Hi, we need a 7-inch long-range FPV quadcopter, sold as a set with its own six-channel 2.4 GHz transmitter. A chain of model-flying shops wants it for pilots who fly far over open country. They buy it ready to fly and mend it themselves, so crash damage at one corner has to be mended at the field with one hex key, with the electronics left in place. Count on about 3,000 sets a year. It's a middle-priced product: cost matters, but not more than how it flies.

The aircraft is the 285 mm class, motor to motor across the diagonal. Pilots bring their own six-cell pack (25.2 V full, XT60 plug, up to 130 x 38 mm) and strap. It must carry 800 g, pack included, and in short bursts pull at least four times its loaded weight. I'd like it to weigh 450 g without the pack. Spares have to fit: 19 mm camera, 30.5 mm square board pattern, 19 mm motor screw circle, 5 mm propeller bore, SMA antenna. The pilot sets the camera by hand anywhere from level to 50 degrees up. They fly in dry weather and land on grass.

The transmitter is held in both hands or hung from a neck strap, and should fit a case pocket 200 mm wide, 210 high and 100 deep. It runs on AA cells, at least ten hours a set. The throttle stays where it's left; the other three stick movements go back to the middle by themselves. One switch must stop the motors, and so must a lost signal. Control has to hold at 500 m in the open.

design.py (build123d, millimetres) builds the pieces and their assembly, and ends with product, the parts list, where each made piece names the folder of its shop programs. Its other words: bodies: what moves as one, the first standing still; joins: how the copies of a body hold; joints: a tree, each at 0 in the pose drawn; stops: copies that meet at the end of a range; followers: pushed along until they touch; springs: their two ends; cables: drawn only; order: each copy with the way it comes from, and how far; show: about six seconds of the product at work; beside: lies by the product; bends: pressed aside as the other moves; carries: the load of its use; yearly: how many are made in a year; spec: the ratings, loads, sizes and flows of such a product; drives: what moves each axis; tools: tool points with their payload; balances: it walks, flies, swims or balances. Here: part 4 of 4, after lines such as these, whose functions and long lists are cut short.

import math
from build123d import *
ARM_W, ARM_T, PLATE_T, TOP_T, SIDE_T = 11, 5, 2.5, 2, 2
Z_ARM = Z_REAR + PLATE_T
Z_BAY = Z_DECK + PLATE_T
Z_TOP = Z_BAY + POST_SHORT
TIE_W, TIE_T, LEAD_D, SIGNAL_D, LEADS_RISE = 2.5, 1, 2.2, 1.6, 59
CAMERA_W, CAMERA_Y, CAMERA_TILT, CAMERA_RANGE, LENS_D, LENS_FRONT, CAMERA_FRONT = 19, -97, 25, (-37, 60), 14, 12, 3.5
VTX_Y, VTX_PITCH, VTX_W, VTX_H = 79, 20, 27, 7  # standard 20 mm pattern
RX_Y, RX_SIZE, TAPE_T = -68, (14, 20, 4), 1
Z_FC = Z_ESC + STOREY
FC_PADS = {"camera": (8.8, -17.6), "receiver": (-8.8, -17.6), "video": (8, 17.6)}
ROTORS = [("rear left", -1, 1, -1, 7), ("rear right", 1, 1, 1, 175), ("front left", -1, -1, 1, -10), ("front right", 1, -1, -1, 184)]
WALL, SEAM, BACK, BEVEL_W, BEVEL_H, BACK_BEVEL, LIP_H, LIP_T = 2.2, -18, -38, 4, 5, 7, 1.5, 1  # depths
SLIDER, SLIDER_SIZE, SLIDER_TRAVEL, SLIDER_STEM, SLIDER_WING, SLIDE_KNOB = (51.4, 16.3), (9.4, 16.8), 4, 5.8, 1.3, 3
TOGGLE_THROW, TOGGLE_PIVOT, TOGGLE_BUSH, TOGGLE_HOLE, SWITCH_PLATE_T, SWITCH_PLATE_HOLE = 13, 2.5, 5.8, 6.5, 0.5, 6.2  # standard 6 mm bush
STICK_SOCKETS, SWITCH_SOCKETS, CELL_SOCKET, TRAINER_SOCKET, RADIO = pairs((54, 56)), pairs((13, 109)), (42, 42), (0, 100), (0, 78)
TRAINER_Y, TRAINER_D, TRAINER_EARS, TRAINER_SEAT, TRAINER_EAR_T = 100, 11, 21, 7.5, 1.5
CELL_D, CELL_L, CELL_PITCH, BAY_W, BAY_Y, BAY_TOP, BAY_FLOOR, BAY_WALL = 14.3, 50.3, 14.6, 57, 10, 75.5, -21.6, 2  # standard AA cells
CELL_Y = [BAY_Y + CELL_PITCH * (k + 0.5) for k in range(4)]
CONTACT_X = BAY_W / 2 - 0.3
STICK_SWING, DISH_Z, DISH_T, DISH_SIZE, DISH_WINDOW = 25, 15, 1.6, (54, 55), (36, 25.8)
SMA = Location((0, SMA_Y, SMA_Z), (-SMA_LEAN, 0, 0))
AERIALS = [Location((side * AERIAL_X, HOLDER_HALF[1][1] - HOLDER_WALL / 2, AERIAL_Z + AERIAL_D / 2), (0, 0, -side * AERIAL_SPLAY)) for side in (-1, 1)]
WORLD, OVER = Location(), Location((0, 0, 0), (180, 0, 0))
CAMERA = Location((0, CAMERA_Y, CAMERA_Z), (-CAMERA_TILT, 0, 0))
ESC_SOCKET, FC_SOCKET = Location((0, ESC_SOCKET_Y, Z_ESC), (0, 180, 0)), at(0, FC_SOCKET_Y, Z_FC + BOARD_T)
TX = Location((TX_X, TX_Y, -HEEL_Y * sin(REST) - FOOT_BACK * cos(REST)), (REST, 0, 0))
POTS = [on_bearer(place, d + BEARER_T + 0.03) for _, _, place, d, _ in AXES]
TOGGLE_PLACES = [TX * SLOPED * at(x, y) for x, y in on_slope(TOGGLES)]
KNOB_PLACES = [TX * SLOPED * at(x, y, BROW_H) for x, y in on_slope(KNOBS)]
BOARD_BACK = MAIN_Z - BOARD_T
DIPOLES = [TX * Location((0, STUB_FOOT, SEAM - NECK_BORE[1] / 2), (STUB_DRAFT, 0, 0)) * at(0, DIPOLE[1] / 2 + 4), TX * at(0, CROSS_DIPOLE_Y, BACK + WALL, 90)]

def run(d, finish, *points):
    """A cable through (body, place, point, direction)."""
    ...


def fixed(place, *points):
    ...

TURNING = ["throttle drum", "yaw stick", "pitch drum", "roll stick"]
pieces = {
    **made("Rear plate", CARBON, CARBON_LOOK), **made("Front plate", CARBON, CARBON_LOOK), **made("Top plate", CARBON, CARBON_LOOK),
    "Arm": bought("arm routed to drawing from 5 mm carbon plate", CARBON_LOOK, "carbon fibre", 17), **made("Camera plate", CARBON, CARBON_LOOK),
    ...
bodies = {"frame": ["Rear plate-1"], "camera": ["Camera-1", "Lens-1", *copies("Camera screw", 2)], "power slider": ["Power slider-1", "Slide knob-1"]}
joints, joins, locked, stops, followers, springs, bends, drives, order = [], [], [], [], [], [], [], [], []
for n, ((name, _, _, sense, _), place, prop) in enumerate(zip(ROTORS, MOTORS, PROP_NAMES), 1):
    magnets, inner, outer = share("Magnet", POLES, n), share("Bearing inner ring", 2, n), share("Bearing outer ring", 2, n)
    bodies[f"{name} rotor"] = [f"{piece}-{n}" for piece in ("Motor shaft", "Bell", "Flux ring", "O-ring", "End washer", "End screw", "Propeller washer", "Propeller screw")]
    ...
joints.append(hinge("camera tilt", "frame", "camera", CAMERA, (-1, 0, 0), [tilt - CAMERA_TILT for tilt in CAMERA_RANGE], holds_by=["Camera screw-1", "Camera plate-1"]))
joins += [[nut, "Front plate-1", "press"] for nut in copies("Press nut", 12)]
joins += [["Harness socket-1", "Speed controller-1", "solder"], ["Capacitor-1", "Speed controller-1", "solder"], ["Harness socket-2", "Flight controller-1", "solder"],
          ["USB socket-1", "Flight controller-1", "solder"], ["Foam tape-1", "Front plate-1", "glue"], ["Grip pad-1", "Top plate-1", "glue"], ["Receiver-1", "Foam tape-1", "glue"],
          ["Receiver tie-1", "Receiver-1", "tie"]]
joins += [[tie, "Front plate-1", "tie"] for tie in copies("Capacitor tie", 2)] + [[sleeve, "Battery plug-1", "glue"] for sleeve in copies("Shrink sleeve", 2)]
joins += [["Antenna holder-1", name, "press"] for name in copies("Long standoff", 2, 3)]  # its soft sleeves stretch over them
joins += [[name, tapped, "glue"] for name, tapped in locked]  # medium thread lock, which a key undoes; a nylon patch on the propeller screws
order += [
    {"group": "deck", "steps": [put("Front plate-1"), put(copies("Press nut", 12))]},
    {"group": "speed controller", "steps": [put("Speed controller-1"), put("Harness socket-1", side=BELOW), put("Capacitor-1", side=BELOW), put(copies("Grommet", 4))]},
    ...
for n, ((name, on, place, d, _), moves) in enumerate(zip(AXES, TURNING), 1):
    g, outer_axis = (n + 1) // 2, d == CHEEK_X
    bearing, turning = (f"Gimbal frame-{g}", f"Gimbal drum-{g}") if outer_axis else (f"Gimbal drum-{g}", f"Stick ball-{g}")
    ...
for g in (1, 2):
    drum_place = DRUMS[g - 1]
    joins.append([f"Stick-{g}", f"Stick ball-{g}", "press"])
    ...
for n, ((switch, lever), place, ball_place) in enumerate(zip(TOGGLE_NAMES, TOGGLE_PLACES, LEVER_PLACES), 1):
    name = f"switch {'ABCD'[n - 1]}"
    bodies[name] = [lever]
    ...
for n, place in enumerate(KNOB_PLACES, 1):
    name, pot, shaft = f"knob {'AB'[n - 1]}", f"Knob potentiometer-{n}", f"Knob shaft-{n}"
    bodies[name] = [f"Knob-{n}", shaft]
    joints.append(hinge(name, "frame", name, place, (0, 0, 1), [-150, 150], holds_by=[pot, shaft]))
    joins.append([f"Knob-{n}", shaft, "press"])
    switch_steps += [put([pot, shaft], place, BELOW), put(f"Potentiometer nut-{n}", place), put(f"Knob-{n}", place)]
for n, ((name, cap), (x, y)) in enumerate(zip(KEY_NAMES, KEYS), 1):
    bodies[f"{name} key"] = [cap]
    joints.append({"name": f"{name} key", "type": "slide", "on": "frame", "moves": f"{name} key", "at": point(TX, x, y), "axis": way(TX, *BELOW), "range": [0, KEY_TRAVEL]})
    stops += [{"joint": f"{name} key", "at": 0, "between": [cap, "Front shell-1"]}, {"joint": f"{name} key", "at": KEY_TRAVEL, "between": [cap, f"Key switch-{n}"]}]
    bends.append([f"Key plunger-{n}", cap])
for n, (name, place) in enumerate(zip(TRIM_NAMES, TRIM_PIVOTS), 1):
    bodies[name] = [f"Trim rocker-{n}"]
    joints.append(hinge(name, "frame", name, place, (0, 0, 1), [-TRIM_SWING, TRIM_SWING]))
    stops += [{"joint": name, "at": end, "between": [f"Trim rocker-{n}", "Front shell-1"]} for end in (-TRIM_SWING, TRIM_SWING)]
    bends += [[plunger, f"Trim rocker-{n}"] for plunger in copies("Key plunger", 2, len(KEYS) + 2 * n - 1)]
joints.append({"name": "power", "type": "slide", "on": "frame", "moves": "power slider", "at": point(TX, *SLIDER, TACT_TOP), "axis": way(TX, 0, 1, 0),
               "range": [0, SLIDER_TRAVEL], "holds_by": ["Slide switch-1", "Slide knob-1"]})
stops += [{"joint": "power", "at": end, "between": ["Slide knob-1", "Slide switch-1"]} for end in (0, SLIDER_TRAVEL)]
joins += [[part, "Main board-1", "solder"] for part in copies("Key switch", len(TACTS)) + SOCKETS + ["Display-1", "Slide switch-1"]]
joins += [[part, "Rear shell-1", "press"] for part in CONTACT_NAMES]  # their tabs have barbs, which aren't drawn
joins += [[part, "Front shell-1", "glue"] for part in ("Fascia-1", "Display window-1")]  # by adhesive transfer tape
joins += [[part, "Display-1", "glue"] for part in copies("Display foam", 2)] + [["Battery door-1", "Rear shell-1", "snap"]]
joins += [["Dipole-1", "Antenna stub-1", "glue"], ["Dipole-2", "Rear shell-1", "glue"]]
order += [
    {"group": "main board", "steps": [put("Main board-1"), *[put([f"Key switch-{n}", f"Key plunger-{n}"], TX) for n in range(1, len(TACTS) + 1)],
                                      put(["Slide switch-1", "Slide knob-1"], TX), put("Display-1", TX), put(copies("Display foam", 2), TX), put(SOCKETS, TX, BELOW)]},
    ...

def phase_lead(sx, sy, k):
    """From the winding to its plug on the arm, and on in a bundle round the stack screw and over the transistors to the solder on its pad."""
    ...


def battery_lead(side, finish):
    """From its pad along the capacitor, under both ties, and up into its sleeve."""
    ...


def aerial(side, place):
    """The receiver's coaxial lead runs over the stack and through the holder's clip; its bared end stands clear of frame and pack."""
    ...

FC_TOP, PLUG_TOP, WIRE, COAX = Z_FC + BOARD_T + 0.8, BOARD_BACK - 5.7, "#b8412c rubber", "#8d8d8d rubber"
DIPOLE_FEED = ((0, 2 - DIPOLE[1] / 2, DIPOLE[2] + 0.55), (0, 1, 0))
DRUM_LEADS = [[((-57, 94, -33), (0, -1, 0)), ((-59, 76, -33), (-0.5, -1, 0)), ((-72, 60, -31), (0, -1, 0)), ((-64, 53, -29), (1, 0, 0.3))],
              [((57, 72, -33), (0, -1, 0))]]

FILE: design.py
cables = [lead for _, sx, sy, _, _ in ROTORS for k in range(3) for lead in phase_lead(sx, sy, k)] + [aerial(side, place) for side, place in zip((-1, 1), AERIALS)] + [
    battery_lead(-1, "#b3261e rubber"), battery_lead(1, "black rubber"),
    run(0.9, "#c9a227 rubber", *fixed(ESC_SOCKET, ((0, -3.35, 1.5), (0, -1, 0))), *fixed(WORLD, ((0, -29, Z_FC - 3.5), (0, 0, 1))), *fixed(FC_SOCKET, ((0, -3.35, 1.5), (0, 1, 0)))),
    run(SIGNAL_D, "#d0532a rubber", *fixed(WORLD, ((*FC_PADS["camera"], FC_TOP), (0, -1, 0)), ((1, -42, 27), (0, -1, -0.2)),
                                           ((0, RX_Y, Z_BAY + TAPE_T + RX_SIZE[2] + SIGNAL_D / 2 + 0.05), (0, -1, 0)), ((-5, -79, 23), (0, -1, 0.2))),
        ("camera", CAMERA, (0, 8, 0), (0, -1, 0))),
    run(SIGNAL_D, "#d9d9d9 rubber", *fixed(WORLD, ((*FC_PADS["receiver"], FC_TOP), (0, -1, 0)), ((-2, RX_Y + RX_SIZE[1] / 2, Z_BAY + TAPE_T + 2), (0, -1, 0)))),
    run(SIGNAL_D, "#c9a227 rubber", *fixed(WORLD, ((*FC_PADS["video"], FC_TOP), (0, 1, 0)), ((10, 46, 23.5), (0, 1, -0.4)), ((10, 56, 13), (0, 0.3, -1)),
                                           ((6, VTX_Y - VTX_W / 2, Z_ARM + 4), (0, 1, 0)))),
    run(1.4, "black rubber", *fixed(WORLD, ((0, VTX_Y + VTX_W / 2, Z_ARM + 4), (0, 1, 0))), *fixed(SMA, ((0, 0, -7), (0, 0, 1)))),
    run(1.1, COAX, *fixed(TX, ((0, RADIO[1] + 8, BOARD_BACK - 3), (0.3, 1, -0.2)), ((5.5, 100, -16), (0, 1, 0)), ((0, 140, SEAM), (0, 1, 0))), *fixed(DIPOLES[0], DIPOLE_FEED)),
    run(1.1, COAX, *fixed(TX, ((-4, RADIO[1] + 8, BOARD_BACK - 3), (-1, 0.4, -0.3)), ((-19, 102, -21), (0, 1, -0.3)), ((-4, 119, -33), (1, 0.2, 0)), ((20, 136, -33), (0.2, 1, 0))),
        *fixed(DIPOLES[1], DIPOLE_FEED)),
    run(1.4, WIRE, *fixed(TX, ((*TRAINER_SOCKET, PLUG_TOP), (0, 0, -1)), ((5, 103, -22.5), (1, 0.8, 0)), ((9, 124, -28), (0, 1, 0)), ((0, 139, -29), (-1, 0, 0)),
                          ((-9, 124, -28), (0, -1, 0)), ((-5, 103, -23), (1, -0.8, 0)), ((0, TRAINER_Y, BACK + 10), (0, 0, -1)))),
    run(1.2, "#b3261e rubber", *fixed(TX, ((0.6 - CONTACT_X, CELL_Y[3], BAY_FLOOR + 3.5), (1, 0, 0.2)), ((0, 58, -16), (1, -0.2, 0)), ((30, 50, -18), (1, -0.3, -0.2)),
                                      ((54, 47, -30), (1, 0, 0)), ((61, 41, -30), (0, -1, 0)), ((51, 37, -27), (-1, 0.4, 0.2)),
                                      ((CELL_SOCKET[0] + 0.6, CELL_SOCKET[1], PLUG_TOP), (0, 0, 1)))),
    run(1.2, "black rubber", *fixed(TX, ((0.6 - CONTACT_X, CELL_Y[0], BAY_FLOOR + 3.5), (1, 0, 0.2)), ((0, 22, -17), (1, 0.2, 0)), ((30, 22, -18), (1, 0, -0.2)),
                                    ((54, 20, -30), (1, 0, 0)), ((61, 26, -30), (0, 1, 0)), ((48, 34, -27), (-1, 0.7, 0.2)),
                                    ((CELL_SOCKET[0] - 0.6, CELL_SOCKET[1], PLUG_TOP), (0, 0, 1))))]
for g, side in enumerate((-1, 1)):
    (x, y), (sx, sy) = STICK_SOCKETS[g], SWITCH_SOCKETS[g]
    cables.append(run(1.4, WIRE, ("frame", POTS[2 * g], (0, -4.8, 2), (0, -1, 0)),
                      *fixed(TX, ((side * 33, 88, -30), (side * 0.8, -0.7, 0)), ((side * 46, 66, -28), (side * 0.5, -1, 0.2)), ((x - side * 2, y, PLUG_TOP), (0, 0, 1)))))
    cables.append(run(1.4, WIRE, (TURNING[2 * g], POTS[2 * g + 1], (0, -4.8, 2), (0, -1, 0)),
                      *fixed(TX, *DRUM_LEADS[g], ((x + side * 2, y, PLUG_TOP), (0, 0, 1)))))
    for k, place in enumerate(TOGGLE_PLACES[:2] if side < 0 else TOGGLE_PLACES[:1:-1]):
        cables.append(run(1.2, WIRE, ("frame", place, (0, -4.7, -WALL - 13.5), (0, 0, -1)),
                          *fixed(TX, ((side * 32, 122 - 2 * k, -27), (-side, -0.4, 0)), ((sx + side * (2.4 - 2 * k), sy, PLUG_TOP), (0, 0, 1)))))
    cables.append(run(1.4, WIRE, ("frame", KNOB_PLACES[g], (0, -3, -WALL - 7), (0, 0, -1)),
                      *fixed(TX, ((side * 13, 124, -25), (0, -1, 0)), ((sx - side * 2, sy, PLUG_TOP), (0, 0, 1)))))


def spin(turns):
    return {f"{rotor[0]} rotor": 360 * turns for rotor in ROTORS}


product = {
    "name": "7-inch long-range FPV quadcopter with radio transmitter",
    "yearly": 3000,
    "pieces": pieces, "bodies": bodies, "joins": joins, "joints": joints, "stops": stops, "followers": followers, "springs": springs, "bends": bends,
    "drives": drives, "cables": cables, "order": order,
    "tools": [{"on": "Top plate-1", "at": [0, 0, Z_TOP + TOP_T], "payload_kg": 0.8}],
    "carries": [{"on": ["Top plate-1"], "newtons": 8}],
    "balances": True,
    "beside": ["Rear shell-1"],  # the whole transmitter, which only the radio links to the aircraft
    "show": [
        {"move": {"throttle": 2 * STICK_SWING, "power": SLIDER_TRAVEL, "camera tilt": -CAMERA_TILT}, "seconds": 0.8},
        {"move": {"switch A": 2 * TOGGLE_THROW, "knob A": 120, "camera tilt": CAMERA_RANGE[1] - CAMERA_TILT}, "seconds": 0.8},
        {"move": {"throttle": STICK_SWING, **spin(2)}, "seconds": 1.2, "steady": True},
        {"move": {"throttle": 10, "pitch": 20, "yaw": 20, **spin(5)}, "seconds": 1.1, "steady": True},
        {"move": {"pitch": -15, "roll": 22, "yaw": -20, **spin(8)}, "seconds": 1.1, "steady": True},
        {"move": {"throttle": 0, "pitch": 0, "roll": 0, "yaw": 0, "camera tilt": 0, **spin(12)}, "seconds": 1.2, "steady": True}],
    "spec": {"grams": 450 + 392, "volts": 25.2},
}
